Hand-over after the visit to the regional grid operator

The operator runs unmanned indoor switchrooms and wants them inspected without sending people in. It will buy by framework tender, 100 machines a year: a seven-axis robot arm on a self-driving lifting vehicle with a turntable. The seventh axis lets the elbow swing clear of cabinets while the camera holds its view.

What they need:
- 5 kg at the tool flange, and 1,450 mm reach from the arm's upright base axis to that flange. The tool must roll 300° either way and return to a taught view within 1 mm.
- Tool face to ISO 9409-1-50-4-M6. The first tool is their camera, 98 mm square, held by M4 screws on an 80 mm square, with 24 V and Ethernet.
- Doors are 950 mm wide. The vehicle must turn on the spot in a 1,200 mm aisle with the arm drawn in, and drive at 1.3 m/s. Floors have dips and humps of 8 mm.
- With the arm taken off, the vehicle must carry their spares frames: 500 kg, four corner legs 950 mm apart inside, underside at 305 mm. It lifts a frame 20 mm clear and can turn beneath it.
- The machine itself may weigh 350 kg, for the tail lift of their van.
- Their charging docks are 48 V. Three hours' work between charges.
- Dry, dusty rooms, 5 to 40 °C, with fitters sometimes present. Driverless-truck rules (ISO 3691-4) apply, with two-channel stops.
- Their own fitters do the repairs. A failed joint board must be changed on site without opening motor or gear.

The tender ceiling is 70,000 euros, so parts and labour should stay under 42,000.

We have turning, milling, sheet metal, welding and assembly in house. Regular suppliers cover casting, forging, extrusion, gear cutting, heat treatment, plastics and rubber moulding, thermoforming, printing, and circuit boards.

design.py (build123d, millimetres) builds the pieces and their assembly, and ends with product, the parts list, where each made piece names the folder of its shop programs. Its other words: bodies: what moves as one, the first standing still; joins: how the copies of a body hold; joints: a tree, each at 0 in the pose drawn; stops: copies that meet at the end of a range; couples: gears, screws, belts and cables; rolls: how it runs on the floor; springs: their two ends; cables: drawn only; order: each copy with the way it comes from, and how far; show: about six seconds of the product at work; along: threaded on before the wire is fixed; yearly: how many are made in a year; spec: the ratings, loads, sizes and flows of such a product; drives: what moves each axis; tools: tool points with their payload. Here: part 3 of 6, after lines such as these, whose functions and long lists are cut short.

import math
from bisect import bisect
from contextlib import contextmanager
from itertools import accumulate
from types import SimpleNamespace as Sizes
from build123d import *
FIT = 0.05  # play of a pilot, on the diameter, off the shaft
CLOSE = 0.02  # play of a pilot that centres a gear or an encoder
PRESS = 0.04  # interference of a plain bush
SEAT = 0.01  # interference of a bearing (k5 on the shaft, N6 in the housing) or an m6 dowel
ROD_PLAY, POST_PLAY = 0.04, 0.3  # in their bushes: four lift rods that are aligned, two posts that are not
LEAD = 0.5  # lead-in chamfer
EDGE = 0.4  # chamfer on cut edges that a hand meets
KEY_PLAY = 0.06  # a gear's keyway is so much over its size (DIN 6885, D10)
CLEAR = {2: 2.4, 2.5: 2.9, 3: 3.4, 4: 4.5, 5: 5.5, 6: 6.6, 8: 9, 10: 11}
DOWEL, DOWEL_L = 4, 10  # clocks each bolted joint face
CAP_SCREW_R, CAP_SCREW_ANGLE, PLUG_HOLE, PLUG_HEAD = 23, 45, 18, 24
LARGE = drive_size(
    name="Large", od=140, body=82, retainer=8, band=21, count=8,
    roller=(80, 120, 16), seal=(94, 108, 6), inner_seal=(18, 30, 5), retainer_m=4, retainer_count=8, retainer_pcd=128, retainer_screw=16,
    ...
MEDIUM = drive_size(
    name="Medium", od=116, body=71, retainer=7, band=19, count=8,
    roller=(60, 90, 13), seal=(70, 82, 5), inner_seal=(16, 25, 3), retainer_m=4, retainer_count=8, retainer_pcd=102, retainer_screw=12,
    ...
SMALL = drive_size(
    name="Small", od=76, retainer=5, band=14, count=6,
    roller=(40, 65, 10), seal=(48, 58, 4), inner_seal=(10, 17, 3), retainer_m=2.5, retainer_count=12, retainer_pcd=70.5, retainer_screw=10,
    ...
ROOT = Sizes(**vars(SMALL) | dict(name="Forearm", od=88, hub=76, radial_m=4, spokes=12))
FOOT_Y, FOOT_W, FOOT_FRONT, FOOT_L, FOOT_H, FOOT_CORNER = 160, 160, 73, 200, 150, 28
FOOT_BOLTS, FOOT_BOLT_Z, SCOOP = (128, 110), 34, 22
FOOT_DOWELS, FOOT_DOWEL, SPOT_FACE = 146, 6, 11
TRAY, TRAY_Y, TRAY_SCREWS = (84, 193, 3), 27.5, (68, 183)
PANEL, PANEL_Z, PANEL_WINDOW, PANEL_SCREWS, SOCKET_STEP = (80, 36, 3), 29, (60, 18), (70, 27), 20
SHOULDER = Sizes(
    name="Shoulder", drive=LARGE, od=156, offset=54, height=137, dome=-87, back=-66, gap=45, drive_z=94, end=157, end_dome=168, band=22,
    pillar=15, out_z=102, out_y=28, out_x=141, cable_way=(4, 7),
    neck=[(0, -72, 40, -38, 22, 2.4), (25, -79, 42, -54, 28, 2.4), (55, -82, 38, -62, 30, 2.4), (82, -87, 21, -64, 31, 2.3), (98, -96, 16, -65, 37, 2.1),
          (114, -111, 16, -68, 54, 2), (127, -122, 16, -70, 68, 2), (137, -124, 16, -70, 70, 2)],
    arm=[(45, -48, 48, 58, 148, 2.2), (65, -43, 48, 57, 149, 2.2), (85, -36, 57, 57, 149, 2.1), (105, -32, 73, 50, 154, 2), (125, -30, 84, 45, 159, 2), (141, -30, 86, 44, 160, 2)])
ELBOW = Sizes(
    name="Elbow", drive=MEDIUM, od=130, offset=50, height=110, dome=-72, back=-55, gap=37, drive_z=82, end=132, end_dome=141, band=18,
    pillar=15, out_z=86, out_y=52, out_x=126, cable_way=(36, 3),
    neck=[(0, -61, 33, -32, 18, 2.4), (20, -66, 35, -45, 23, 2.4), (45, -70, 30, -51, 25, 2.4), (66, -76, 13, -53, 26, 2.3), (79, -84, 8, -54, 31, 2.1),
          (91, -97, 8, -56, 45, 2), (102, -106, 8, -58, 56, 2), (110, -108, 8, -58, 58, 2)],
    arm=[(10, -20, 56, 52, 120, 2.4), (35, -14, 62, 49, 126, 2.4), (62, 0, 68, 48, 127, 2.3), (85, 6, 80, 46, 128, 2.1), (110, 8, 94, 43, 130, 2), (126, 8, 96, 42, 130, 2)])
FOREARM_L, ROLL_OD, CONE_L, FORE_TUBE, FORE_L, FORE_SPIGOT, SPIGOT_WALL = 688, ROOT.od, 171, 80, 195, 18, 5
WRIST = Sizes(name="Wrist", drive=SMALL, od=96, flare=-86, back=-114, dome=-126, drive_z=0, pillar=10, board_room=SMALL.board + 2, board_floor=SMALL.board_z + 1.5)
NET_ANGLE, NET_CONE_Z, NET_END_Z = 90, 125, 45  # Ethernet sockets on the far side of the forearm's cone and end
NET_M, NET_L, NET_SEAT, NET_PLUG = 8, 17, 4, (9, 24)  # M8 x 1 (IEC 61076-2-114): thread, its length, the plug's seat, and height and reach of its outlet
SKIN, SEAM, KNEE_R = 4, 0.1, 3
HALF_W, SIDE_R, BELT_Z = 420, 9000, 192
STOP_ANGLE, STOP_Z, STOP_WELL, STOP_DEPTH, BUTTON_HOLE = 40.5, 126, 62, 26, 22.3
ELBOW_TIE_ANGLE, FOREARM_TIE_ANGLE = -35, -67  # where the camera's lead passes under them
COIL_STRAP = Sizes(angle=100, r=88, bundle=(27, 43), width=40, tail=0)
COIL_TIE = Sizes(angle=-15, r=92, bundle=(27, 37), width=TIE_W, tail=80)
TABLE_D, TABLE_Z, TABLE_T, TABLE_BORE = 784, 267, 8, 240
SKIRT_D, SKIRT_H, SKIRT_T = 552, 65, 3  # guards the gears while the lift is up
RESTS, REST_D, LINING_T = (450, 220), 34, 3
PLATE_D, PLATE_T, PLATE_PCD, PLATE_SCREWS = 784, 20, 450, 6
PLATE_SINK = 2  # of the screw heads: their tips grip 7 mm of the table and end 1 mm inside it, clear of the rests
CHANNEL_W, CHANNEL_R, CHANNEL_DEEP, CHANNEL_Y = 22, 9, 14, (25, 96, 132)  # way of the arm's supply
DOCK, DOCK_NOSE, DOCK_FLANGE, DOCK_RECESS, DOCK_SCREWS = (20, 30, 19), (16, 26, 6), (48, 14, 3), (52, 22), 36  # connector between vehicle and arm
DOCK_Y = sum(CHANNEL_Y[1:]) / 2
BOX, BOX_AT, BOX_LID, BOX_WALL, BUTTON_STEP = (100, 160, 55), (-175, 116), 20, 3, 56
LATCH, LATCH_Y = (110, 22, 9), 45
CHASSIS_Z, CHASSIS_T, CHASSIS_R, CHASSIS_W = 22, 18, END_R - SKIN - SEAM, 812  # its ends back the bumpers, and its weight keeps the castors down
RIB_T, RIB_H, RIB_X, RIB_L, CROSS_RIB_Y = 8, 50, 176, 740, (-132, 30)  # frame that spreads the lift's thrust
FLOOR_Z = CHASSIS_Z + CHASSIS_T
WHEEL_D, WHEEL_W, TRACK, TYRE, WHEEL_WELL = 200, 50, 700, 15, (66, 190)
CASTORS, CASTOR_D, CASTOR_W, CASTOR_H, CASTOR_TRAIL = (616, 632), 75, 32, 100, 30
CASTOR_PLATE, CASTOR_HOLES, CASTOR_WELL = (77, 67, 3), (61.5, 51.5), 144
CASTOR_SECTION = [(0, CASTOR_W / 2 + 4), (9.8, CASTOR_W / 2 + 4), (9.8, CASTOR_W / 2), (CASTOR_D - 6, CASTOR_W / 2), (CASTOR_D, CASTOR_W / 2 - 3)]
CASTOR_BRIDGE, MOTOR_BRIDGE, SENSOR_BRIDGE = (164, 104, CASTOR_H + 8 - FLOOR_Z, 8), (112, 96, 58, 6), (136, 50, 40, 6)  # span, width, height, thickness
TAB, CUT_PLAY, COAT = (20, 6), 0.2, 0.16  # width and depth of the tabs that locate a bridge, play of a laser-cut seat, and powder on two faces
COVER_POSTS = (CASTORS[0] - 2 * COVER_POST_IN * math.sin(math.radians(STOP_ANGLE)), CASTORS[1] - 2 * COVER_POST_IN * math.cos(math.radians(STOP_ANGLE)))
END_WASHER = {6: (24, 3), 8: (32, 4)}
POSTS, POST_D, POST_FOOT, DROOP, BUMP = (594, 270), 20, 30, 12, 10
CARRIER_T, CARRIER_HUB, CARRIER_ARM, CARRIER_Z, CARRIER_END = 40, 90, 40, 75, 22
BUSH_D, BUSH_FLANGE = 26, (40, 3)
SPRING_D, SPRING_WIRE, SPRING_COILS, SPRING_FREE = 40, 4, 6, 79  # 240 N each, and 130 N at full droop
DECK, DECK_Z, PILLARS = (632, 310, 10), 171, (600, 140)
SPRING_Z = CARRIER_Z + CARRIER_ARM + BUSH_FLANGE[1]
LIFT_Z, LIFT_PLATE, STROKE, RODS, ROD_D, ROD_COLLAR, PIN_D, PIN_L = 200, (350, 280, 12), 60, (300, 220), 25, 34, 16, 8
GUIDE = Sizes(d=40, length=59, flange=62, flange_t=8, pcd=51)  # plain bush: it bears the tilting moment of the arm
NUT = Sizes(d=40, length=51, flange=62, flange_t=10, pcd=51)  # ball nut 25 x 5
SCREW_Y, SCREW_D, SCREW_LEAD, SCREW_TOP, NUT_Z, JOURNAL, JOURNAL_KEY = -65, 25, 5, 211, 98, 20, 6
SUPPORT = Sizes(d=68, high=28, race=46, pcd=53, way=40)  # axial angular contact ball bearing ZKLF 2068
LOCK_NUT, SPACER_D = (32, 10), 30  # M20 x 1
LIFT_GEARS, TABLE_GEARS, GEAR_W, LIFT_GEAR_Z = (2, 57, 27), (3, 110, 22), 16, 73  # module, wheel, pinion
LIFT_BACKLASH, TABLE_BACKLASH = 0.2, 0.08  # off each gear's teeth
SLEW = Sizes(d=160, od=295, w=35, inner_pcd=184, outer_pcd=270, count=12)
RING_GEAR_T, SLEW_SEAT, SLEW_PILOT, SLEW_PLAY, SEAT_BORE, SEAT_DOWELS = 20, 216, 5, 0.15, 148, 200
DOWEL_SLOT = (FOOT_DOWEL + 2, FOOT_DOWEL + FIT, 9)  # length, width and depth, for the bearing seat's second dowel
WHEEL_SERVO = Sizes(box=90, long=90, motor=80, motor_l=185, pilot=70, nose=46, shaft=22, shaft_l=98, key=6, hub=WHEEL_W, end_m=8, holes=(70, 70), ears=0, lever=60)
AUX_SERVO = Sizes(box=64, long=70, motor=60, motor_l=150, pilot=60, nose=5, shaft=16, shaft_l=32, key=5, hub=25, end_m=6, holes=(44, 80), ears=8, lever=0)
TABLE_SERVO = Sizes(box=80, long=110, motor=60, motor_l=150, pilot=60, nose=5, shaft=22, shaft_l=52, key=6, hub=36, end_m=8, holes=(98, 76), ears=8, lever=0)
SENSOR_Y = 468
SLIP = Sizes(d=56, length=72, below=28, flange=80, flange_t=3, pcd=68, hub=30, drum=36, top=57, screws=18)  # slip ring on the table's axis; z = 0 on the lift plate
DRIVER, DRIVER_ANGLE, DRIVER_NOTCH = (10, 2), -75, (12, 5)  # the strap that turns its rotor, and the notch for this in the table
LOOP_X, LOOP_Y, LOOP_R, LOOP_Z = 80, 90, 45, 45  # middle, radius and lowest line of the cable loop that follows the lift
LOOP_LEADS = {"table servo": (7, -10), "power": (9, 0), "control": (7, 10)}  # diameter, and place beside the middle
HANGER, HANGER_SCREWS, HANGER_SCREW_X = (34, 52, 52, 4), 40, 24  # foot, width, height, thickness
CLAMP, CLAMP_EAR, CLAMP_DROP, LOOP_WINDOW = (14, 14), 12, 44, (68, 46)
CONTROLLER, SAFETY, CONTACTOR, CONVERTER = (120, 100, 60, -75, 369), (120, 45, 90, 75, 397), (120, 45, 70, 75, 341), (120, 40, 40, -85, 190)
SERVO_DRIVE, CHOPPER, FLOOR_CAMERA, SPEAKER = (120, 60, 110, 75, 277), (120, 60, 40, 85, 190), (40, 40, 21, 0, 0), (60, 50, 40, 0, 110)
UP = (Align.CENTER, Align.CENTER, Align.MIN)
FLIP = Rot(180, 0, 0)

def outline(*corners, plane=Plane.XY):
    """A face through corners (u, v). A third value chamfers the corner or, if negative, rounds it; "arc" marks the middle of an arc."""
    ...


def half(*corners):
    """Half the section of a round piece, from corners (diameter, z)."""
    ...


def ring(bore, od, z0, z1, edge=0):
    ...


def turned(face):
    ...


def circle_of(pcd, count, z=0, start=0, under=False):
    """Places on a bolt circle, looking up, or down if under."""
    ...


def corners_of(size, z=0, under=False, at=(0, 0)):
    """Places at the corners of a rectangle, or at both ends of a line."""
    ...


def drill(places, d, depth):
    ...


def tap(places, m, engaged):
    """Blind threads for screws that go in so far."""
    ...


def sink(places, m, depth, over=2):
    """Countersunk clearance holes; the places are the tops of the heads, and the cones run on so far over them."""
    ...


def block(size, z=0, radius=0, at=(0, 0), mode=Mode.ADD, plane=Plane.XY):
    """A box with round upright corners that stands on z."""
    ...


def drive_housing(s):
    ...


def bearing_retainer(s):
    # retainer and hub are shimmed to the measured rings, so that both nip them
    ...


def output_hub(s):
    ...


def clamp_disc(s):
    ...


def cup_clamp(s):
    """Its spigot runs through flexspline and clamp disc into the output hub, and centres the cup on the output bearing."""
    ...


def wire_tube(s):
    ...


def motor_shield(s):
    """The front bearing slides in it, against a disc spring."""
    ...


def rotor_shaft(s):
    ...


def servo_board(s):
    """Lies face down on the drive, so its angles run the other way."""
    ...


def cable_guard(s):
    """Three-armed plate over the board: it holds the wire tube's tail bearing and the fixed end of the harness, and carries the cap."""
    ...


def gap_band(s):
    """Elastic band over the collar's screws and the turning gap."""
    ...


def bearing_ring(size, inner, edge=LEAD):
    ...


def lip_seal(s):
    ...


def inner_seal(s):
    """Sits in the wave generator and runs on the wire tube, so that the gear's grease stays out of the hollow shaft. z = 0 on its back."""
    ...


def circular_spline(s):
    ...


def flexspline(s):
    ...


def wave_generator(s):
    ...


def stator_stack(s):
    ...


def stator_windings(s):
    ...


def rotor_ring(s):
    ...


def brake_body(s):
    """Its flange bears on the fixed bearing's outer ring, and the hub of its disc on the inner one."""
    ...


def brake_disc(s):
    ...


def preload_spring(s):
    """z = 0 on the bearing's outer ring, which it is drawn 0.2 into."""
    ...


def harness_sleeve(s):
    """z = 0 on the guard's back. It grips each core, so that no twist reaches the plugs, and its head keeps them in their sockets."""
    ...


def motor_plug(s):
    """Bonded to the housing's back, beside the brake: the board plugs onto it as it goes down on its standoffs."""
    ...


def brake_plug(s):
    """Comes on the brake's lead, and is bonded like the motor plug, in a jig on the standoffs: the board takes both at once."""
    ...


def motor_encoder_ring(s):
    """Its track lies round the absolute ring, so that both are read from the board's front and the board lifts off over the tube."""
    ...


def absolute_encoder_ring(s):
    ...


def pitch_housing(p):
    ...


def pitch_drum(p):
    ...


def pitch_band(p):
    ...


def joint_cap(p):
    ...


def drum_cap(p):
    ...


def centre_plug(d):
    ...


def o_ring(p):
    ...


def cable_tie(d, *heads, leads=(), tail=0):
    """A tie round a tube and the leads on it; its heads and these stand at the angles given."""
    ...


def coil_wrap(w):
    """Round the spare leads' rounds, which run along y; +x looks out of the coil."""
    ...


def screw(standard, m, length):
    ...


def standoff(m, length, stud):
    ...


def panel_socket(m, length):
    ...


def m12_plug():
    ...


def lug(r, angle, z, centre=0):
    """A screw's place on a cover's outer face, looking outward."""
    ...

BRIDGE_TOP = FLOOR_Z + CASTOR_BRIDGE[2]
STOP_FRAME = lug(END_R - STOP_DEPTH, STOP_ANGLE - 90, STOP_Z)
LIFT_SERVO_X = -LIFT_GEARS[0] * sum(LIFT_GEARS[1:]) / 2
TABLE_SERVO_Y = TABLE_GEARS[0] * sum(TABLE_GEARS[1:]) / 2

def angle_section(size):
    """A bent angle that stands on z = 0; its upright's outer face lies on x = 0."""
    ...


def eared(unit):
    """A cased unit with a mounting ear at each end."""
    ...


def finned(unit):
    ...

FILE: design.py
# ================================================================ wheels and their drives
def make_castor_plate():
    with BuildPart() as plate:
        block(CASTOR_PLATE, -CASTOR_PLATE[2], 5)
        revolve(half((0, -1), (50, -1), (50, -10), (12, -10), (12, -14.4), (22, -14.4), (22, -17), (0, -17)), Axis.Z)
        drill(corners_of(CASTOR_HOLES), 8.4, CASTOR_PLATE[2])
    return plate.part


CASTOR_AXLE = Pos(0, CASTOR_TRAIL, CASTOR_D / 2 - CASTOR_H) * Rot(0, 90, 0)


def make_castor_fork():
    z = CASTOR_D / 2 - CASTOR_H
    with BuildPart() as fork:
        extrude(outline((-26, -10.2), (-26, -18), (CASTOR_TRAIL - 6, z - 10, -6), (CASTOR_TRAIL + 12, z - 10, -6), (28, -10.2), plane=Plane.YZ), CASTOR_W / 2 + 4, both=True)
        block((CASTOR_W + 0.6, 120, 70), -84.2, mode=Mode.SUBTRACT)
        drill([Pos()], 12.2, 15)
        with Locations(CASTOR_AXLE):
            Cylinder(5, CASTOR_W + 12)
    return fork.part


def gear_servo(g):
    """Right-angle gearbox with its braked servo along +x; the mounting face is z = 0 and the shaft looks up."""
    axis = Plane((g.box / 2, 0, g.box / 2 - g.long), x_dir=(0, 1, 0), z_dir=(1, 0, 0))
    with BuildPart() as case:
        block((g.box, g.box, g.long), -g.long, 5)
        revolve(half((0, 0), (g.pilot - FIT, 0), (g.pilot - FIT, g.nose, 1), (0, g.nose)), Axis.Z)
        block((g.motor, g.motor, g.motor_l - 30), radius=10, plane=axis)
        block((g.motor - 8, g.motor - 8, g.motor_l), radius=18, plane=axis)
        if g.lever:
            block((6, 14, g.lever), (g.box + g.motor) / 2 - g.long, 2, (g.box / 2 + g.motor_l - 45, 0))  # the brake's hand release
        if g.ears:
            block((max(g.box, g.holes[0] + 16), g.holes[1] + 16, g.ears), -g.ears, 5)
        drill(corners_of(g.holes), CLEAR[6] if g.ears else 6, g.ears or 14)
        drill([Pos(0, 0, g.nose)], g.shaft + 8.2, g.nose + 30)
    return case.part


def key_top(shaft, key):
    """DIN 6885: the keyway's floor in the hub, from the axis."""
    return shaft / 2 + {5: 2.3, 6: 2.8}[key]


def servo_shaft(g):
    seat = g.shaft_l - g.hub
    with BuildPart() as shaft:
        revolve(half((0, -29.8), (g.shaft + 8, -29.8), (g.shaft + 8, seat), (g.shaft - 0.02, seat), (g.shaft - 0.02, g.shaft_l - 0.5, LEAD), (0, g.shaft_l - 0.5)), Axis.Z)
        block((g.key, g.key - 0.04, g.hub - 3), seat + 1, at=(key_top(g.shaft, g.key) - 0.3 - g.key / 2, 0))
        drill([Pos(0, 0, g.shaft_l)], g.end_m, 22)
    return shaft.part


def keyed_bore(shaft, key, width, play=0):
    revolve(half((0, 0), (shaft + 1, 0), (shaft, LEAD), (shaft, width - LEAD), (shaft + 1, width), (0, width)), Axis.Z, mode=Mode.SUBTRACT)
    block((key_top(shaft, key), key + play, width), at=(key_top(shaft, key) / 2, 0), mode=Mode.SUBTRACT)


def make_wheel_centre():
    rim = WHEEL_D - 2 * TYRE
    with BuildPart() as wheel:
        revolve(ring(0, rim, 0, WHEEL_W), Axis.Z)
        for z in (0, WHEEL_W - 19):
            revolve(ring(50, rim - 16, z, z + 19), Axis.Z, mode=Mode.SUBTRACT)
        drill(circle_of(102, 6, WHEEL_W), 30, WHEEL_W)
        keyed_bore(WHEEL_SERVO.shaft, WHEEL_SERVO.key, WHEEL_W)
    return wheel.part


def carrier_outline():
    h, low, end = CARRIER_HUB / 2, CARRIER_Z - WHEEL_D / 2, POSTS[1] / 2 + CARRIER_END
    right = [(h, -h, -6), (h, low, -12), (end, low, -2), (end, low + CARRIER_ARM, -2), (h, low + CARRIER_ARM, -12), (h, h, -6)]
    return outline(*right, *[(-x, y, r) for x, y, r in right[::-1]])


def make_wheel_carrier():
    """The gearbox lies against z = 0; y is up."""
    with BuildPart() as carrier:
        extrude(carrier_outline(), CARRIER_T, dir=(0, 0, 1))
        drill([Pos(0, 0, CARRIER_T)], WHEEL_SERVO.pilot, CARRIER_T)
        drill(corners_of(WHEEL_SERVO.holes, CARRIER_T), CLEAR[6], CARRIER_T)
        drill([Pos(x * POSTS[1] / 2, CARRIER_HUB / 2, CARRIER_T / 2) * Rot(-90, 0, 0) for x in (-1, 1)], BUSH_D, CARRIER_HUB)
    return carrier.part

def make_carrier_bush():
    """Its flange seats the spring, and its top is the bump stop."""
    top, seat, guide = DECK_Z - BUMP - CARRIER_Z, SPRING_Z - CARRIER_Z, SPRING_D - 2 * SPRING_WIRE - 2
    return turned(half((POST_D, 0, LEAD), (BUSH_D + PRESS, 0, LEAD), (BUSH_D + PRESS, CARRIER_ARM), (BUSH_FLANGE[0], CARRIER_ARM), (BUSH_FLANGE[0], seat), (guide, seat),
                       (guide, top, LEAD), (POST_D, top, LEAD)))


def make_guide_post():
    shoulder, top = CARRIER_Z - DROOP - FLOOR_Z, DECK_Z - FLOOR_Z
    with BuildPart() as post:
        revolve(half((0, 0), (POST_FOOT, 0, LEAD), (POST_FOOT, shoulder, LEAD), (POST_D - POST_PLAY, shoulder), (POST_D - POST_PLAY, top, 1), (0, top)), Axis.Z)
        tap([FLIP, Pos(0, 0, top)], 10, 15)
    return post.part


def make_wheel_spring():
    return turned(ring(SPRING_D - 2 * SPRING_WIRE, SPRING_D, 0, DECK_Z - SPRING_Z))


# ================================================================ lift and turntable
DECK_TOP = DECK_Z + DECK[2]
LIFT_TOP = LIFT_Z + LIFT_PLATE[2]
SLEW_Z = TABLE_Z - SLEW.w
SCREW_END = FLOOR_Z - LOCK_NUT[1] - 1
ROD_END = DECK_TOP + GUIDE.flange_t - GUIDE.length - STROKE
ROD_SHOULDER = DECK_TOP + GUIDE.flange_t + 1  # clear of the bush when the table is on its rests
RING_GEAR_Z = SLEW_Z + SLEW_PILOT - RING_GEAR_T
REST_H = TABLE_Z - LINING_T - DECK_TOP
DECK_HANGER = Pos(LOOP_X, LOOP_Y + LOOP_R - CLAMP[1] / 2, DECK_Z) * Rot(0, 0, 90) * FLIP
LIFT_HANGER = Pos(LOOP_X, LOOP_Y - LOOP_R + CLAMP[1] / 2, LIFT_Z) * Rot(0, 0, -90) * FLIP


def hanger_screws(z):
    return corners_of((0, HANGER_SCREWS - 4), z, at=(-HANGER_SCREW_X, 0))


def hanger_holes(hanger, z):
    """In the plate that it hangs from."""
    return [Pos((hanger * at).position.X, (hanger * at).position.Y, z) for at in hanger_screws(0)]


def make_deck():
    t = DECK[2]
    with BuildPart() as deck:
        x, y, tip = DECK[0] / 2, DECK[1] / 2, HALF_W - SKIN - 2  # four arms back the side covers
        right = [(tip, -y, -5), (tip, 25 - y, -5), (x, 25 - y, -8), (x, y - 25, -8), (tip, y - 25, -5), (tip, y, -5)]
        extrude(outline(*right, *[(-u, v, r) for u, v, r in right[::-1]]), t, dir=(0, 0, 1))
        drill(corners_of(POSTS, t) + corners_of(RESTS, t), CLEAR[10], t)
        drill(corners_of(RODS, t), GUIDE.d + 0.4, t)
        drill([rod * at for rod in corners_of(RODS) for at in circle_of(GUIDE.pcd, 4, t, 45)], 5, t)
        drill([Pos(0, SCREW_Y, t)], NUT.flange + 8, t)
        block((*LOOP_WINDOW, t), radius=8, at=(LOOP_X, LOOP_Y - LOOP_R), mode=Mode.SUBTRACT)
        drill(hanger_holes(DECK_HANGER, t), 5, t)
        drill(corners_of(PILLARS, t), 4, t)
    return deck.part


def make_table_rest():
    """For the arm's work the lift pulls the table down on four rests with 6 kN, and its brake holds it there.
    Their linings then bear 700 N m about the upright, and no play of guides or gears reaches the arm."""
    with BuildPart() as rest:
        revolve(ring(0, REST_D, 0, REST_H, LEAD), Axis.Z)
        tap([FLIP], 10, 15)
    return rest.part


def make_rest_lining():
    return turned(ring(0, REST_D - 2, 0, LINING_T))


def seat_dowels(z, under=False):
    return circle_of(SEAT_DOWELS, 2, z, 180 / SLEW.count, under)


def flanged(g, bore, m):
    """A bush or nut whose flange stands on z = 0, with its body below."""
    with BuildPart() as bush:
        revolve(half((bore, g.flange_t, LEAD), (g.flange, g.flange_t, LEAD), (g.flange, 0), (g.d - 0.02, 0), (g.d - 0.02, g.flange_t - g.length, 1), (bore, g.flange_t - g.length)), Axis.Z)
        drill(circle_of(g.pcd, 4, g.flange_t, 45), CLEAR[m], g.flange_t)
    return bush.part


def rod_section(stock=0):
    """z = 0 under the lift plate."""
    stop, end, d = ROD_SHOULDER - LIFT_Z, ROD_END - LIFT_Z, ROD_D - ROD_PLAY + 2 * stock
    return half((0, end), (d, end, 1 + stock), (d, stop), (ROD_COLLAR, stop, LEAD), (ROD_COLLAR, 0, LEAD), (PIN_D - FIT, 0), (PIN_D - FIT, PIN_L, LEAD), (0, PIN_L))


def make_lift_rod():
    with BuildPart() as rod:
        revolve(rod_section(), Axis.Z)
        tap([Pos(0, 0, ROD_END - LIFT_Z) * FLIP, Pos(0, 0, PIN_L)], 8, 18)
    return rod.part


def make_lift_plate():
    t = LIFT_PLATE[2]
    x, y, lobe, tip = LIFT_PLATE[0] / 2, LIFT_PLATE[1] / 2, TABLE_SERVO.holes[0] / 2 + 14, TABLE_SERVO_Y + TABLE_SERVO.holes[1] / 2 + 14
    right = [(x, -y, -25), (x, y, -25), (lobe, y, -25), (lobe, tip, -15)]
    with BuildPart() as plate:
        extrude(outline(*right, *[(-u, v, r) for u, v, r in right[::-1]]), t, dir=(0, 0, 1))
        drill([Pos(0, 0, t)], SLIP.d + 2 * CUT_PLAY, t)
        drill(circle_of(SLIP.pcd, 4, t, 45), 4, t)
        drill(hanger_holes(LIFT_HANGER, t), 5, t)
        drill(corners_of(RODS, t), PIN_D, t)
        drill([Pos(0, SCREW_Y, t)], SCREW_D + 3, t)
        sink([Pos(0, SCREW_Y) * at for at in circle_of(NUT.pcd, 4, t, 45)], 6, t)
        drill(circle_of(SLEW.inner_pcd, SLEW.count, t), 10, t)
        drill([Pos(0, TABLE_SERVO_Y, t)], TABLE_SERVO.pilot, t)
        drill(seat_dowels(t), FOOT_DOWEL, 9)
        drill(corners_of(TABLE_SERVO.holes, t, at=(0, TABLE_SERVO_Y)), 6, t)
    return plate.part


def make_nut_carrier():
    high = LIFT_Z - NUT_Z - NUT.flange_t
    with BuildPart() as carrier:
        revolve(ring(NUT.d + FIT, NUT.flange + 2, 0, high, LEAD), Axis.Z)
        tap(circle_of(NUT.pcd, 4, high, 45) + circle_of(NUT.pcd, 4, 0, 45, under=True), 6, 13)
    return carrier.part


def make_ball_screw():
    shoulder = LIFT_GEAR_Z + GEAR_W
    with BuildPart() as spindle:
        revolve(half((0, SCREW_END), (JOURNAL, SCREW_END, 1), (JOURNAL, shoulder), (SCREW_D, shoulder), (SCREW_D, SCREW_TOP, 1), (0, SCREW_TOP)), Axis.Z)
        block((JOURNAL_KEY, JOURNAL_KEY - 0.04, GEAR_W - 2), LIFT_GEAR_Z + 1, at=(key_top(JOURNAL, JOURNAL_KEY) - 3.3, 0))
    return spindle.part


def make_screw_support():
    with BuildPart() as support:
        add(bearing_ring((JOURNAL, SUPPORT.race, SUPPORT.high), False))
        revolve(half((SUPPORT.race - 2, 0), (SUPPORT.d, 0, LEAD), (SUPPORT.d, SUPPORT.high, LEAD), (SUPPORT.race - 2, SUPPORT.high)), Axis.Z)
        drill(circle_of(SUPPORT.pcd, 4, SUPPORT.high), 6.8, SUPPORT.high)
    return support.part


def make_screw_support_race():
    return bearing_ring((JOURNAL, SUPPORT.race, SUPPORT.high), True)


def make_screw_spacer():
    return turned(ring(JOURNAL + 0.1, SPACER_D, 0, LIFT_GEAR_Z - FLOOR_Z - SUPPORT.high, 0.3))


def make_screw_lock_nut():
    """Draws bearing, spacer and gear against the ball screw's shoulder."""
    d, high = LOCK_NUT
    with BuildPart() as nut:
        revolve(half((JOURNAL, 0), (d, 0, 1), (d, high, LEAD), (JOURNAL, high)), Axis.Z)
        with Locations(*circle_of(d, 4)):
            Box(4, 4, high, align=UP, mode=Mode.SUBTRACT)
    return nut.part


def teeth(module, count, backlash):
    """Involute spur teeth of 20 degrees, with one on +x."""
    pitch = module * count / 2
    base, root, tip = pitch * math.cos(math.radians(20)), pitch - 1.25 * module, pitch + module

    def flank(r):
        roll = lambda radius: math.tan(a := math.acos(min(base / radius, 1))) - a
        return (math.pi * module / 2 - backlash) / (2 * pitch) + roll(pitch) - roll(r)

    start = max(base, root)
    side = [(root, 0)] * (start > root) + [(start, 0), ((start + pitch) / 2, "arc"), (pitch, 0), ((pitch + tip) / 2, "arc"), (tip, 0)]
    polar = [(r, 2 * math.pi * k / count + way * flank(r), mark) for k in range(count) for way in (-1, 1) for r, mark in side[::-way]]
    return outline(*[(r * math.cos(a), r * math.sin(a), mark) for r, a, mark in polar])


def spur_gear(module, count, backlash, shaft, key, width):
    with BuildPart() as gear:
        extrude(teeth(module, count, backlash), width, dir=(0, 0, 1))
        keyed_bore(shaft, key, width, KEY_PLAY)
    return gear.part


def make_lift_gear():
    return spur_gear(*LIFT_GEARS[:2], LIFT_BACKLASH, JOURNAL, JOURNAL_KEY, GEAR_W)


def make_lift_pinion():
    return spur_gear(*LIFT_GEARS[::2], LIFT_BACKLASH, AUX_SERVO.shaft, AUX_SERVO.key, AUX_SERVO.hub)


def make_table_pinion():
    return spur_gear(*TABLE_GEARS[::2], TABLE_BACKLASH, TABLE_SERVO.shaft, TABLE_SERVO.key, TABLE_SERVO.hub)


def make_ring_gear():
    """Its recess centres it on the slewing bearing."""
    with BuildPart() as gear:
        extrude(teeth(*TABLE_GEARS[:2], TABLE_BACKLASH), RING_GEAR_T, dir=(0, 0, 1))
        recess, floor = SLEW.od + SLEW_PLAY, RING_GEAR_T - SLEW_PILOT
        revolve(half((0, 0), (TABLE_BORE, 0), (TABLE_BORE, floor), (recess, floor), (recess, RING_GEAR_T - LEAD), (recess + 2 * LEAD, RING_GEAR_T), (0, RING_GEAR_T)), Axis.Z, mode=Mode.SUBTRACT)
        drill(circle_of(SLEW.outer_pcd, SLEW.count, floor), 10, floor)
    return gear.part


def make_bearing_seat():
    """Dowelled to the lift plate by a hole, and by a slot that points at it; its spigot centres the slewing bearing."""
    high, spigot = SLEW_Z - LIFT_TOP, SLEW.d - FIT
    with BuildPart() as seat:
        revolve(half((SEAT_BORE, 0, LEAD), (SLEW_SEAT, 0, LEAD), (SLEW_SEAT, high, LEAD), (spigot, high), (spigot, high + SLEW_PILOT, LEAD), (SEAT_BORE, high + SLEW_PILOT, LEAD)), Axis.Z)
        drill(circle_of(SLEW.inner_pcd, SLEW.count, high), CLEAR[10], high)
        drill(seat_dowels(0, True)[:1], FOOT_DOWEL + SEAT + CLOSE, 10)
        with BuildSketch(seat_dowels(0)[1]):
            SlotOverall(*DOWEL_SLOT[:2])
        extrude(amount=DOWEL_SLOT[2], mode=Mode.SUBTRACT)
    return seat.part


def slewing_ring(inner):
    with BuildPart() as race:
        add(bearing_ring((SLEW.d, SLEW.od, SLEW.w), inner))
        places = circle_of(SLEW.inner_pcd if inner else SLEW.outer_pcd, SLEW.count, SLEW.w)
        drill(places, CLEAR[10], SLEW.w)
        drill(places, 17.5, 11)
    return race.part


def make_turntable():
    with BuildPart() as table:
        revolve(half((TABLE_BORE, 0), (TABLE_D, 0, EDGE), (TABLE_D, TABLE_T, EDGE), (TABLE_BORE, TABLE_T)), Axis.Z)
        sink(circle_of(SLEW.outer_pcd, SLEW.count, TABLE_T), 10, TABLE_T)
        drill(circle_of(PLATE_PCD, PLATE_SCREWS, TABLE_T), 8, TABLE_T)
        block((2 * DRIVER_NOTCH[1], DRIVER_NOTCH[0], TABLE_T), 0, 2, (TABLE_BORE / 2, 0), Mode.SUBTRACT, Plane.XY.rotated((0, 0, DRIVER_ANGLE)))
    return table.part


def make_table_skirt():
    return turned(ring(SKIRT_D - 2 * SKIRT_T, SKIRT_D, -SKIRT_H, 0))


def make_adapter_plate():
    start, rise, end = CHANNEL_Y
    with BuildPart() as plate:
        revolve(half((0, 0), (PLATE_D, 0), (PLATE_D, PLATE_T, 1), (0, PLATE_T)), Axis.Z)
        block((CHANNEL_W, end - start, CHANNEL_DEEP), radius=CHANNEL_R, at=(0, (start + end) / 2), mode=Mode.SUBTRACT)
        block((CHANNEL_W, end - rise, PLATE_T), radius=CHANNEL_R, at=(0, (rise + end) / 2), mode=Mode.SUBTRACT)
        block((*DOCK_RECESS, DOCK_FLANGE[2]), PLATE_T - DOCK_FLANGE[2], CHANNEL_R, (0, DOCK_Y), Mode.SUBTRACT)
        tap(corners_of((DOCK_SCREWS, 0), PLATE_T - DOCK_FLANGE[2], at=(0, DOCK_Y)), 3, 5)
        sink(circle_of(PLATE_PCD, PLATE_SCREWS, PLATE_T - PLATE_SINK), 8, PLATE_T)
        drill(corners_of(FOOT_BOLTS, PLATE_T, at=(0, FOOT_Y)), 10, PLATE_T)
        drill(corners_of((FOOT_DOWELS, 0), PLATE_T, at=(0, FOOT_Y)), FOOT_DOWEL, 8)
        tap(corners_of((0, BOX[1] - 30), PLATE_T, at=BOX_AT), 4, 9)
    return plate.part


def make_cable_hanger():
    with BuildPart() as hanger:
        extrude(angle_section(HANGER), HANGER[1] / 2, both=True)
        drill([Pos(0, side * HANGER_SCREWS / 2) * lug(0, 0, CLAMP_DROP) for side in (-1, 1)], 4, HANGER[3])
        drill(hanger_screws(HANGER[3]), CLEAR[5], HANGER[3])
    return hanger.part


def make_supply_clamp():
    """z = 0 on its hanger; the cables run along x."""
    with BuildPart() as clamp:
        block((CLAMP[0], HANGER[1], CLAMP_EAR), radius=3)
        block((CLAMP[0], HANGER_SCREWS - 9, CLAMP[1]))
        for d, y in LOOP_LEADS.values():
            drill([Pos(0, y) * lug(CLAMP[0] / 2, 0, CLAMP[1] / 2)], d, CLAMP[0])
        drill(corners_of((0, HANGER_SCREWS), CLAMP_EAR), CLEAR[4], CLAMP_EAR)
    return clamp.part


def make_slip_ring():
    top = SLIP.length - SLIP.below
    with BuildPart() as stator:
        revolve(half((0, -SLIP.below), (SLIP.d, -SLIP.below, 1), (SLIP.d, 0), (SLIP.flange, 0), (SLIP.flange, SLIP.flange_t), (SLIP.d, SLIP.flange_t), (SLIP.d, top, 1), (0, top)), Axis.Z)
        drill([Pos(0, 0, top)], SLIP.hub + 0.2, SLIP.length - 4)
        revolve(ring(0, SLIP.drum + 0.2, -SLIP.drum / 2 - 0.1, SLIP.drum + 0.1), Axis.Z, mode=Mode.SUBTRACT)
        drill(circle_of(SLIP.pcd, 4, SLIP.flange_t, 45), CLEAR[4], SLIP.flange_t)
    return stator.part


def make_slip_ring_rotor():
    with BuildPart() as rotor:
        revolve(ring(0, SLIP.hub, 4.2 - SLIP.below, SLIP.top, LEAD), Axis.Z)
        revolve(ring(0, SLIP.drum, -SLIP.drum / 2, SLIP.drum), Axis.Z)  # its rings and bearings
        drill(circle_of(SLIP.screws, 2, SLIP.top), 3, 8)
    return rotor.part


def make_slip_ring_driver():
    """Its tip lies loose in the table's notch, so that the slip ring's bearings take no side load."""
    near, far = -SLIP.hub / 2, TABLE_BORE / 2 + DRIVER_NOTCH[1] - 1
    with BuildPart() as driver:
        block((far - near, *DRIVER), radius=2, at=((near + far) / 2, 0))
        drill(circle_of(SLIP.screws, 2, DRIVER[1]), CLEAR[3], DRIVER[1])
    return driver.part


def make_supply_socket():
    """z = 0 on the adapter plate. The arm plugs onto it as its foot goes down on its two dowels."""
    with BuildPart() as socket:
        block(DOCK, -DOCK[2], 8)
        block(DOCK_FLANGE, -DOCK_FLANGE[2], 5)
        block(DOCK_NOSE, radius=6)
        chamfer(socket.faces().sort_by(Axis.Z)[-1].edges(), 1)
        sink(corners_of((DOCK_SCREWS, 0), -0.1), 3, DOCK_FLANGE[2])
    return socket.part


def make_supply_plug():
    with BuildPart() as plug:
        block((*DOCK[:2], DOCK[2] - 0.5), 0.5, 8)
        block(DOCK_FLANGE, TRAY[2], 5)
        block([size + 0.6 for size in DOCK_NOSE], radius=6.3, mode=Mode.SUBTRACT)
        drill(corners_of((DOCK_SCREWS, 0), TRAY[2] + DOCK_FLANGE[2]), CLEAR[3], DOCK_FLANGE[2])
    return plug.part


# ================================================================ buttons
def make_button_box():
    with BuildPart() as box:
        block((BOX[0] - 4, BOX[1] - 4, BOX[2]), radius=6)
        block((*BOX[:2], 10), BOX[2] - 10, 7)
        for y in (-LATCH_Y, LATCH_Y):
            block(LATCH, BOX[2] - LATCH[2], 2, (0, y))  # hinges and latches
        block((BOX[0] - 4 - 2 * BOX_WALL, BOX[1] - 4 - 2 * BOX_WALL, BOX[2]), BOX_WALL, 4, mode=Mode.SUBTRACT)
        drill(corners_of((0, BOX[1] - 30), BOX_WALL), CLEAR[4], BOX_WALL)
        with Locations(Pos(0, BOX[1] / 2 - 2, PANEL_Z) * Rot(-90, 0, 0)):  # cable gland
            Cylinder(8, 16, align=UP)
            Cylinder(3.1, 40, mode=Mode.SUBTRACT)
    return box.part


def make_button_box_lid():
    with BuildPart() as lid:
        block((*BOX[:2], BOX_LID), radius=7)
        fillet(lid.faces().sort_by(Axis.Z)[-1].edges(), 3)
        for y in (-LATCH_Y, LATCH_Y):
            block((*LATCH[:2], 5), radius=2, at=(0, y))
        block((BOX[0] - 2 * BOX_WALL, BOX[1] - 2 * BOX_WALL, BOX_LID - BOX_WALL), radius=4, mode=Mode.SUBTRACT)
        drill(corners_of((0, BUTTON_STEP), BOX_LID), BUTTON_HOLE, BOX_WALL)
    return lid.part


def button_body():
    """For a 22.3 hole in a panel of 3, whose face is z = 0."""
    with BuildPart() as body:
        revolve(half((0, -14), (22, -14), (22, 0), (29.5, 0), (29.5, 7, 1), (16.2, 7), (16.2, -4), (0, -4)), Axis.Z)
        block((15, 15, 26), -40)
    return body.part


def button_head(d, top):
    return turned(half((0, 0), (16, 0), (16, 11), (d, 11), (d, top, -2.5), (0, top)))


# ================================================================ pieces that come in several sizes
def make_large_drive_housing():
    return drive_housing(LARGE)


def make_large_bearing_retainer():
    return bearing_retainer(LARGE)


def make_large_output_hub():
    return output_hub(LARGE)


def make_large_clamp_disc():
    return clamp_disc(LARGE)


def make_large_cup_clamp():
    return cup_clamp(LARGE)


def make_large_wire_tube():
    return wire_tube(LARGE)


def make_large_motor_shield():
    return motor_shield(LARGE)


def make_large_rotor_shaft():
    return rotor_shaft(LARGE)


def make_large_servo_board():
    return servo_board(LARGE)


def make_large_cable_guard():
    return cable_guard(LARGE)


def make_large_gap_band():
    return gap_band(LARGE)


def make_large_output_bearing_outer():
    return bearing_ring(LARGE.roller, False)


def make_large_ball_bearing_outer():
    return bearing_ring(LARGE.ball, False)


def make_large_output_bearing_inner():
    return bearing_ring(LARGE.roller, True)


def make_large_ball_bearing_inner():
    return bearing_ring(LARGE.ball, True)


def make_large_circular_spline():
    return circular_spline(LARGE)


def make_large_flexspline():
    return flexspline(LARGE)


def make_large_wave_generator():
    return wave_generator(LARGE)


def make_large_stator_stack():
    return stator_stack(LARGE)


def make_large_stator_windings():
    return stator_windings(LARGE)


def make_large_rotor():
    return rotor_ring(LARGE)


def make_large_brake():
    return brake_body(LARGE)


def make_large_brake_disc():
    return brake_disc(LARGE)


def make_large_preload_spring():
    return preload_spring(LARGE)


def make_large_harness_sleeve():
    return harness_sleeve(LARGE)


def make_large_lip_seal():
    return lip_seal(LARGE)


def make_large_inner_seal():
    return inner_seal(LARGE)


def make_large_motor_encoder_ring():
    return motor_encoder_ring(LARGE)


def make_large_absolute_encoder_ring():
    return absolute_encoder_ring(LARGE)


def make_large_tail_bearing_outer():
    return bearing_ring(LARGE.tail, False, 0.15)


def make_large_tail_bearing_inner():
    return bearing_ring(LARGE.tail, True, 0.15)


def make_large_motor_plug():
    return motor_plug(LARGE)


def make_large_brake_plug():
    return brake_plug(LARGE)


def make_medium_drive_housing():
    return drive_housing(MEDIUM)


def make_medium_bearing_retainer():
    return bearing_retainer(MEDIUM)


def make_medium_output_hub():
    return output_hub(MEDIUM)


def make_medium_clamp_disc():
    return clamp_disc(MEDIUM)


def make_medium_cup_clamp():
    return cup_clamp(MEDIUM)


def make_medium_wire_tube():
    return wire_tube(MEDIUM)


def make_medium_motor_shield():
    return motor_shield(MEDIUM)


def make_medium_rotor_shaft():
    return rotor_shaft(MEDIUM)


def make_medium_servo_board():
    return servo_board(MEDIUM)


def make_medium_cable_guard():
    return cable_guard(MEDIUM)


def make_medium_gap_band():
    return gap_band(MEDIUM)


def make_medium_output_bearing_outer():
    return bearing_ring(MEDIUM.roller, False)


def make_medium_ball_bearing_outer():
    return bearing_ring(MEDIUM.ball, False)


def make_medium_output_bearing_inner():
    return bearing_ring(MEDIUM.roller, True)


def make_medium_ball_bearing_inner():
    return bearing_ring(MEDIUM.ball, True)


def make_medium_circular_spline():
    return circular_spline(MEDIUM)


def make_medium_flexspline():
    return flexspline(MEDIUM)


def make_medium_wave_generator():
    return wave_generator(MEDIUM)


def make_medium_stator_stack():
    return stator_stack(MEDIUM)


def make_medium_stator_windings():
    return stator_windings(MEDIUM)


def make_medium_rotor():
    return rotor_ring(MEDIUM)


def make_medium_brake():
    return brake_body(MEDIUM)


def make_medium_brake_disc():
    return brake_disc(MEDIUM)


def make_medium_preload_spring():
    return preload_spring(MEDIUM)


def make_medium_harness_sleeve():
    return harness_sleeve(MEDIUM)


def make_medium_lip_seal():
    return lip_seal(MEDIUM)


def make_medium_inner_seal():
    return inner_seal(MEDIUM)


def make_medium_motor_encoder_ring():
    return motor_encoder_ring(MEDIUM)


def make_medium_absolute_encoder_ring():
    return absolute_encoder_ring(MEDIUM)


def make_medium_tail_bearing_outer():
    return bearing_ring(MEDIUM.tail, False, 0.15)


def make_medium_tail_bearing_inner():
    return bearing_ring(MEDIUM.tail, True, 0.15)


def make_medium_motor_plug():
    return motor_plug(MEDIUM)


def make_medium_brake_plug():
    return brake_plug(MEDIUM)


def make_small_bearing_retainer():
    return bearing_retainer(SMALL)


def make_small_output_hub():
    return output_hub(SMALL)


def make_forearm_output_hub():
    return output_hub(ROOT)


def make_small_clamp_disc():
    return clamp_disc(SMALL)


def make_small_cup_clamp():
    return cup_clamp(SMALL)


def make_small_wire_tube():
    return wire_tube(SMALL)


def make_small_motor_shield():
    return motor_shield(SMALL)


def make_small_rotor_shaft():
    return rotor_shaft(SMALL)


def make_small_servo_board():
    return servo_board(SMALL)


def make_small_cable_guard():
    return cable_guard(SMALL)


def make_small_gap_band():
    return gap_band(SMALL)


def make_small_output_bearing_outer():
    return bearing_ring(SMALL.roller, False)


def make_small_ball_bearing_outer():
    return bearing_ring(SMALL.ball, False)


def make_small_output_bearing_inner():
    return bearing_ring(SMALL.roller, True)


def make_small_ball_bearing_inner():
    return bearing_ring(SMALL.ball, True)


def make_small_circular_spline():
    return circular_spline(SMALL)


def make_small_flexspline():
    return flexspline(SMALL)


def make_small_wave_generator():
    return wave_generator(SMALL)


def make_small_stator_stack():
    return stator_stack(SMALL)


def make_small_stator_windings():
    return stator_windings(SMALL)


def make_small_rotor():
    return rotor_ring(SMALL)


def make_small_brake():
    return brake_body(SMALL)


def make_small_brake_disc():
    return brake_disc(SMALL)


def make_small_preload_spring():
    return preload_spring(SMALL)


def make_small_harness_sleeve():
    return harness_sleeve(SMALL)


def make_small_lip_seal():
    return lip_seal(SMALL)


def make_small_inner_seal():
    return inner_seal(SMALL)


def make_small_motor_encoder_ring():
    return motor_encoder_ring(SMALL)


def make_small_absolute_encoder_ring():
    return absolute_encoder_ring(SMALL)


def make_small_tail_bearing_outer():
    return bearing_ring(SMALL.tail, False, 0.15)


def make_small_tail_bearing_inner():
    return bearing_ring(SMALL.tail, True, 0.15)


def make_small_motor_plug():
    return motor_plug(SMALL)


def make_small_brake_plug():
    return brake_plug(SMALL)


def make_panel_socket():
    return panel_socket(12, 10)


def make_panel_plug():
    return m12_plug()


def make_orange_plug():
    return m12_plug()


def make_blue_plug():
    return m12_plug()


def make_green_plug():
    return m12_plug()


def make_tool_socket():
    return panel_socket(8, 17)


def make_ethernet_socket():
    return panel_socket(NET_M, NET_L)


def make_shoulder_housing():
    return pitch_housing(SHOULDER)


def make_shoulder_cap():
    return joint_cap(SHOULDER)


def make_shoulder_cap_seal():
    return o_ring(SHOULDER)


def make_shoulder_drum():
    return pitch_drum(SHOULDER)


def make_shoulder_drum_cap():
    return drum_cap(SHOULDER)


def make_shoulder_band():
    return pitch_band(SHOULDER)


def make_elbow_housing():
    return pitch_housing(ELBOW)


def make_elbow_cap():
    return joint_cap(ELBOW)


def make_elbow_cap_seal():
    return o_ring(ELBOW)


def make_elbow_drum():
    return pitch_drum(ELBOW)


def make_elbow_drum_cap():
    return drum_cap(ELBOW)


def make_elbow_band():
    return pitch_band(ELBOW)


def make_wrist_cap():
    return joint_cap(WRIST)


def make_wrist_cap_seal():
    return o_ring(WRIST)


def make_centre_plug():
    return centre_plug(PLUG_HEAD)


def make_upper_arm_tie():
    return cable_tie(MEDIUM.od, 127, 215)

def make_elbow_tie():
    return cable_tie(ROLL_OD, 270, leads=(0, NET_ANGLE - ELBOW_TIE_ANGLE))


def make_forearm_tie():
    return cable_tie(FORE_TUBE, 275, 330, leads=(0,))


def make_wrist_tie():
    return cable_tie(SMALL.od, 125, tail=65)


def make_coil_strap():
    return coil_wrap(COIL_STRAP)


def make_coil_tie():
    return coil_wrap(COIL_TIE)


def make_vehicle_controller():
    return finned(CONTROLLER)


def make_safety_controller():
    return eared(SAFETY)


def make_contactor_unit():
    return eared(CONTACTOR)


def make_converter():
    return finned(CONVERTER)


def make_servo_drive():
    return finned(SERVO_DRIVE)


def make_brake_chopper():
    return finned(CHOPPER)


def make_floor_camera():
    return eared(FLOOR_CAMERA)


def make_speaker():
    return finned(SPEAKER)


def make_castor_wheel():
    return turned(half(*[(d, side * z) for side in (-1, 1) for d, z in CASTOR_SECTION[::-side]]))


def make_wheel_servo():
    return gear_servo(WHEEL_SERVO)


def make_wheel_servo_shaft():
    return servo_shaft(WHEEL_SERVO)


def make_lift_servo():
    return gear_servo(AUX_SERVO)


def make_lift_servo_shaft():
    return servo_shaft(AUX_SERVO)


def make_table_servo():
    return gear_servo(TABLE_SERVO)


def make_table_servo_shaft():
    return servo_shaft(TABLE_SERVO)


def make_wheel_tyre():
    return turned(half((WHEEL_D - 2 * TYRE, 0), (WHEEL_D, 0, -4), (WHEEL_D, WHEEL_W, -4), (WHEEL_D - 2 * TYRE, WHEEL_W)))


def make_ball_nut():
    return flanged(NUT, SCREW_D + 0.2, 6)


def make_guide_bush():
    return flanged(GUIDE, ROD_D, 5)


def make_slewing_inner_ring():
    return slewing_ring(True)


def make_slewing_outer_ring():
    return slewing_ring(False)


def make_stop_button_body():
    return button_body()


def make_stop_button_head():
    return button_head(40, 28)


def make_halt_button_body():
    return button_body()


def make_halt_button_head():
    return button_head(30, 24)


def make_start_button_body():
    return button_body()


def make_start_button_head():
    return button_head(27, 15)


def make_main_button_body():
    return button_body()


def make_main_button_head():
    return button_head(24, 14)


def make_release_button_body():
    return button_body()


def make_release_button_head():
    return button_head(24, 14)


def make_tow_button_body():
    return button_body()


def make_tow_button_head():
    return button_head(24, 16)


def make_button_nut():
    return turned(ring(22, 29, 0, 6))


def make_end_washer_m8():
    return turned(ring(8.4, END_WASHER[8][0], 0, END_WASHER[8][1]))


def make_end_washer_m6():
    return turned(ring(6.4, END_WASHER[6][0], 0, END_WASHER[6][1]))


def make_dowel_pin():
    return turned(ring(0, DOWEL + SEAT, 0, DOWEL_L, 0.4))


def make_foot_dowel():
    return turned(ring(0, FOOT_DOWEL + SEAT, 0, 16, LEAD))


def make_button_screw_m5x10():
    return screw("ISO7380", 5, 10)


def make_button_screw_m5x12():
    return screw("ISO7380", 5, 12)


def make_button_screw_m6x35():
    return screw("ISO7380", 6, 35)


def make_button_screw_m8x12():
    return screw("ISO7380", 8, 12)


def make_cap_screw_m2_5x10():
    return screw("ISO4762", 2.5, 10)


def make_cap_screw_m2_5x6():
    return screw("ISO4762", 2.5, 6)


def make_cap_screw_m2_5x16():
    return screw("ISO4762", 2.5, 16)


def make_cap_screw_m3x6():
    return screw("ISO4762", 3, 6)


def make_cap_screw_m3x8():
    return screw("ISO4762", 3, 8)


def make_cap_screw_m4x12():
    return screw("ISO4762", 4, 12)


def make_cap_screw_m4x16():
    return screw("ISO4762", 4, 16)


def make_cap_screw_m4x25():
    return screw("ISO4762", 4, 25)


def make_cap_screw_m5x10():
    return screw("ISO4762", 5, 10)


def make_cap_screw_m5x12():
    return screw("ISO4762", 5, 12)


def make_cap_screw_m5x16():
    return screw("ISO4762", 5, 16)


def make_cap_screw_m5x30():
    return screw("ISO4762", 5, 30)


def make_cap_screw_m6x16():
    return screw("ISO4762", 6, 16)


def make_cap_screw_m6x20():
    return screw("ISO4762", 6, 20)


def make_cap_screw_m6x25():
    return screw("ISO4762", 6, 25)


def make_cap_screw_m6x50():
    return screw("ISO4762", 6, 50)


def make_cap_screw_m8x20():
    return screw("ISO4762", 8, 20)


def make_cap_screw_m8x30():
    return screw("ISO4762", 8, 30)


def make_cap_screw_m10x25():
    return screw("ISO4762", 10, 25)


def make_cap_screw_m10x50():
    return screw("ISO4762", 10, 50)


def make_cap_screw_m10x55():
    return screw("ISO4762", 10, 55)


def make_standoff_m2_5x12():
    return standoff(2.5, 12, 6)


def make_standoff_m2_5x18():
    return standoff(2.5, 18, 6)


def make_standoff_m3x6():
    return standoff(3, 6, 3)


def make_standoff_m3x10():
    return standoff(3, 10, 6)


def make_standoff_m3x12():
    return standoff(3, 12, 6)


def make_standoff_m3x15():
    return standoff(3, 15, 6)


def make_standoff_m3x22():
    return standoff(3, 22, 6)


def make_standoff_m3x25():
    return standoff(3, 25, 6)


def make_standoff_m4x80():
    return standoff(4, 80, 8)


def make_sunk_screw_m3x8():
    return screw("ISO10642", 3, 8)


def make_sunk_screw_m3x10():
    return screw("ISO10642", 3, 10)


def make_sunk_screw_m3x12():
    return screw("ISO10642", 3, 12)


def make_sunk_screw_m3x30():
    return screw("ISO10642", 3, 30)


def make_sunk_screw_m3x40():
    return screw("ISO10642", 3, 40)


def make_sunk_screw_m4x8():
    return screw("ISO10642", 4, 8)


def make_sunk_screw_m4x12():
    return screw("ISO10642", 4, 12)


def make_sunk_screw_m4x16():
    return screw("ISO10642", 4, 16)


def make_sunk_screw_m5x20():
    return screw("ISO10642", 5, 20)


def make_sunk_screw_m6x25():
    return screw("ISO10642", 6, 25)


def make_sunk_screw_m6x30():
    return screw("ISO10642", 6, 30)


def make_sunk_screw_m8x25():
    return screw("ISO10642", 8, 25)


def make_sunk_screw_m10x30():
    return screw("ISO10642", 10, 30)


def make_sunk_screw_m10x55():
    return screw("ISO10642", 10, 55)


# ================================================================ where each copy goes, in the order of assembly
PLACES, BODIES, JOINS, JOINTS, COUPLES, DRIVES, STOPS, SPRINGS, WHEELS, STEPS = {}, {"frame": []}, [], [], [], [], [], [], [], [[]]
# Cap screws are class 12.9 and the others 10.9, or A4-80 where bright. All are set with thread locker, and those of the caps with sealant under the head.
SCREW_NAMES = {"ISO4762": "Cap screw", "ISO7380": "Button screw", "ISO10642": "Sunk screw"}
ABOVE, BELOW = [0, 0, 1], [0, 0, -1]
ALONG_X = Rot(0, 90, 0)


def spot(frame, x=0, y=0, z=0):
    return [round(v, 4) for v in (frame * Pos(x, y, z)).position]


def way(frame, sign=1):
    return [round(sign * v, 7) + 0.0 for v in frame.z_axis.direction]


def place(piece, at, body):
    PLACES.setdefault(piece, []).append(at)
    BODIES.setdefault(body, []).append(name := f"{piece}-{len(PLACES[piece])}")
    return name


def put(names, origin=None, travel=0, **how):
    STEPS[-1].append({"put": names, **({"from": origin, "travel": round(travel, 1)} if origin else {}), **how})


def fit(piece, at, body, origin=None, travel=0, join=None, **how):
    """Places a copy in a step of its own; join is (other copy, kind)."""
    put([name := place(piece, at, body)], origin, travel, **how)
    if join:
        JOINS.append([name, *join])
    return name


def fit_all(piece, places, body, travel):
    """Copies that go in along their own axes; those that come the same way share a step."""
    steps = {}
    for at in places:
        steps.setdefault(tuple(way(at)), []).append(place(piece, at, body))
    for origin, names in steps.items():
        put(names, list(origin), travel)
    return [name for names in steps.values() for name in names]


def fit_unit(parts, at, origin, travel):
    put(names := [place(piece, at, body) for piece, body in parts], origin, travel)
    return names


def screws(standard, m, length, places, body):
    return fit_all(f"{SCREW_NAMES[standard]} M{m}x{length}", places, body, length + 2)


def dowel(places, body, host):
    fit("Dowel pin", places[0] * Pos(0, 0, -DOWEL_L / 2), body, way(places[0]), DOWEL_L, (host, "press"))


@contextmanager
def aside(name, origin, travel):
    STEPS.append([])
    yield
    steps = STEPS.pop()
    STEPS[-1].append({"group": name, "steps": steps})
    put(["@" + name], origin, travel)


def hinge(name, on, moves, frame, sign=1, **more):
    JOINTS.append({"name": name, "type": "hinge", "on": on, "moves": moves, "at": spot(frame), "axis": way(frame, sign), **more})


def end_washer(m, at, body):
    washer = fit(f"End washer M{m}", at, body, way(at), 10)
    screws("ISO4762", m, 20, [at * Pos(0, 0, END_WASHER[m][1])], body)
    return washer


def shaft_end(g, frame, body):
    end_washer(g.end_m, frame * Pos(0, 0, g.shaft_l), body)


# ---------------------------------------------------------------- chassis weldment, castors and wheel units
chassis = fit("Chassis", Pos(0, 0, CHASSIS_Z), "frame")
SENSOR_AT = Pos(0, -SENSOR_Y, FLOOR_Z)
CASTOR_SEATS = [at * Rot(0, 0, side * STOP_ANGLE) for at, side in zip(corners_of(CASTORS, FLOOR_Z), (-1, 1, 1, -1))]
for piece, places in (("Castor bridge", CASTOR_SEATS), ("Motor bridge", [Pos(LIFT_SERVO_X, SCREW_Y, FLOOR_Z) * Rot(0, 0, 90)]),
                      ("Cross rib", [Pos(0, y, FLOOR_Z) for y in CROSS_RIB_Y]), ("Side rib", [Pos(x, 0, FLOOR_Z) * Rot(0, 0, 90) for x in (-RIB_X, RIB_X)])):
    JOINS += [[name, chassis, "weld"] for name in fit_all(piece, places, "frame", 80)]  # MIG fillets
JOINS += [[f"Cross rib-{i}", f"Side rib-{k}", "weld"] for i in (1, 2) for k in (1, 2)]
STOP_BACK_AT = STOP_FRAME * Pos(0, 0, (STOP_FRAME.inverse() * CASTOR_SEATS[2]).position.Z + CASTOR_BRIDGE[1] / 2)
for at, host in ((STOP_BACK_AT, "Castor bridge-3"), (Rot(0, 0, 180) * STOP_BACK_AT, "Castor bridge-2")):
    fit("Stop back", at, "frame", way(at), 30, (host, "weld"))
fit_all("Cover post", corners_of(COVER_POSTS, BRIDGE_TOP), "frame", 20)
screws("ISO4762", 4, 16, corners_of(COVER_POSTS, CASTOR_H, True), "frame")
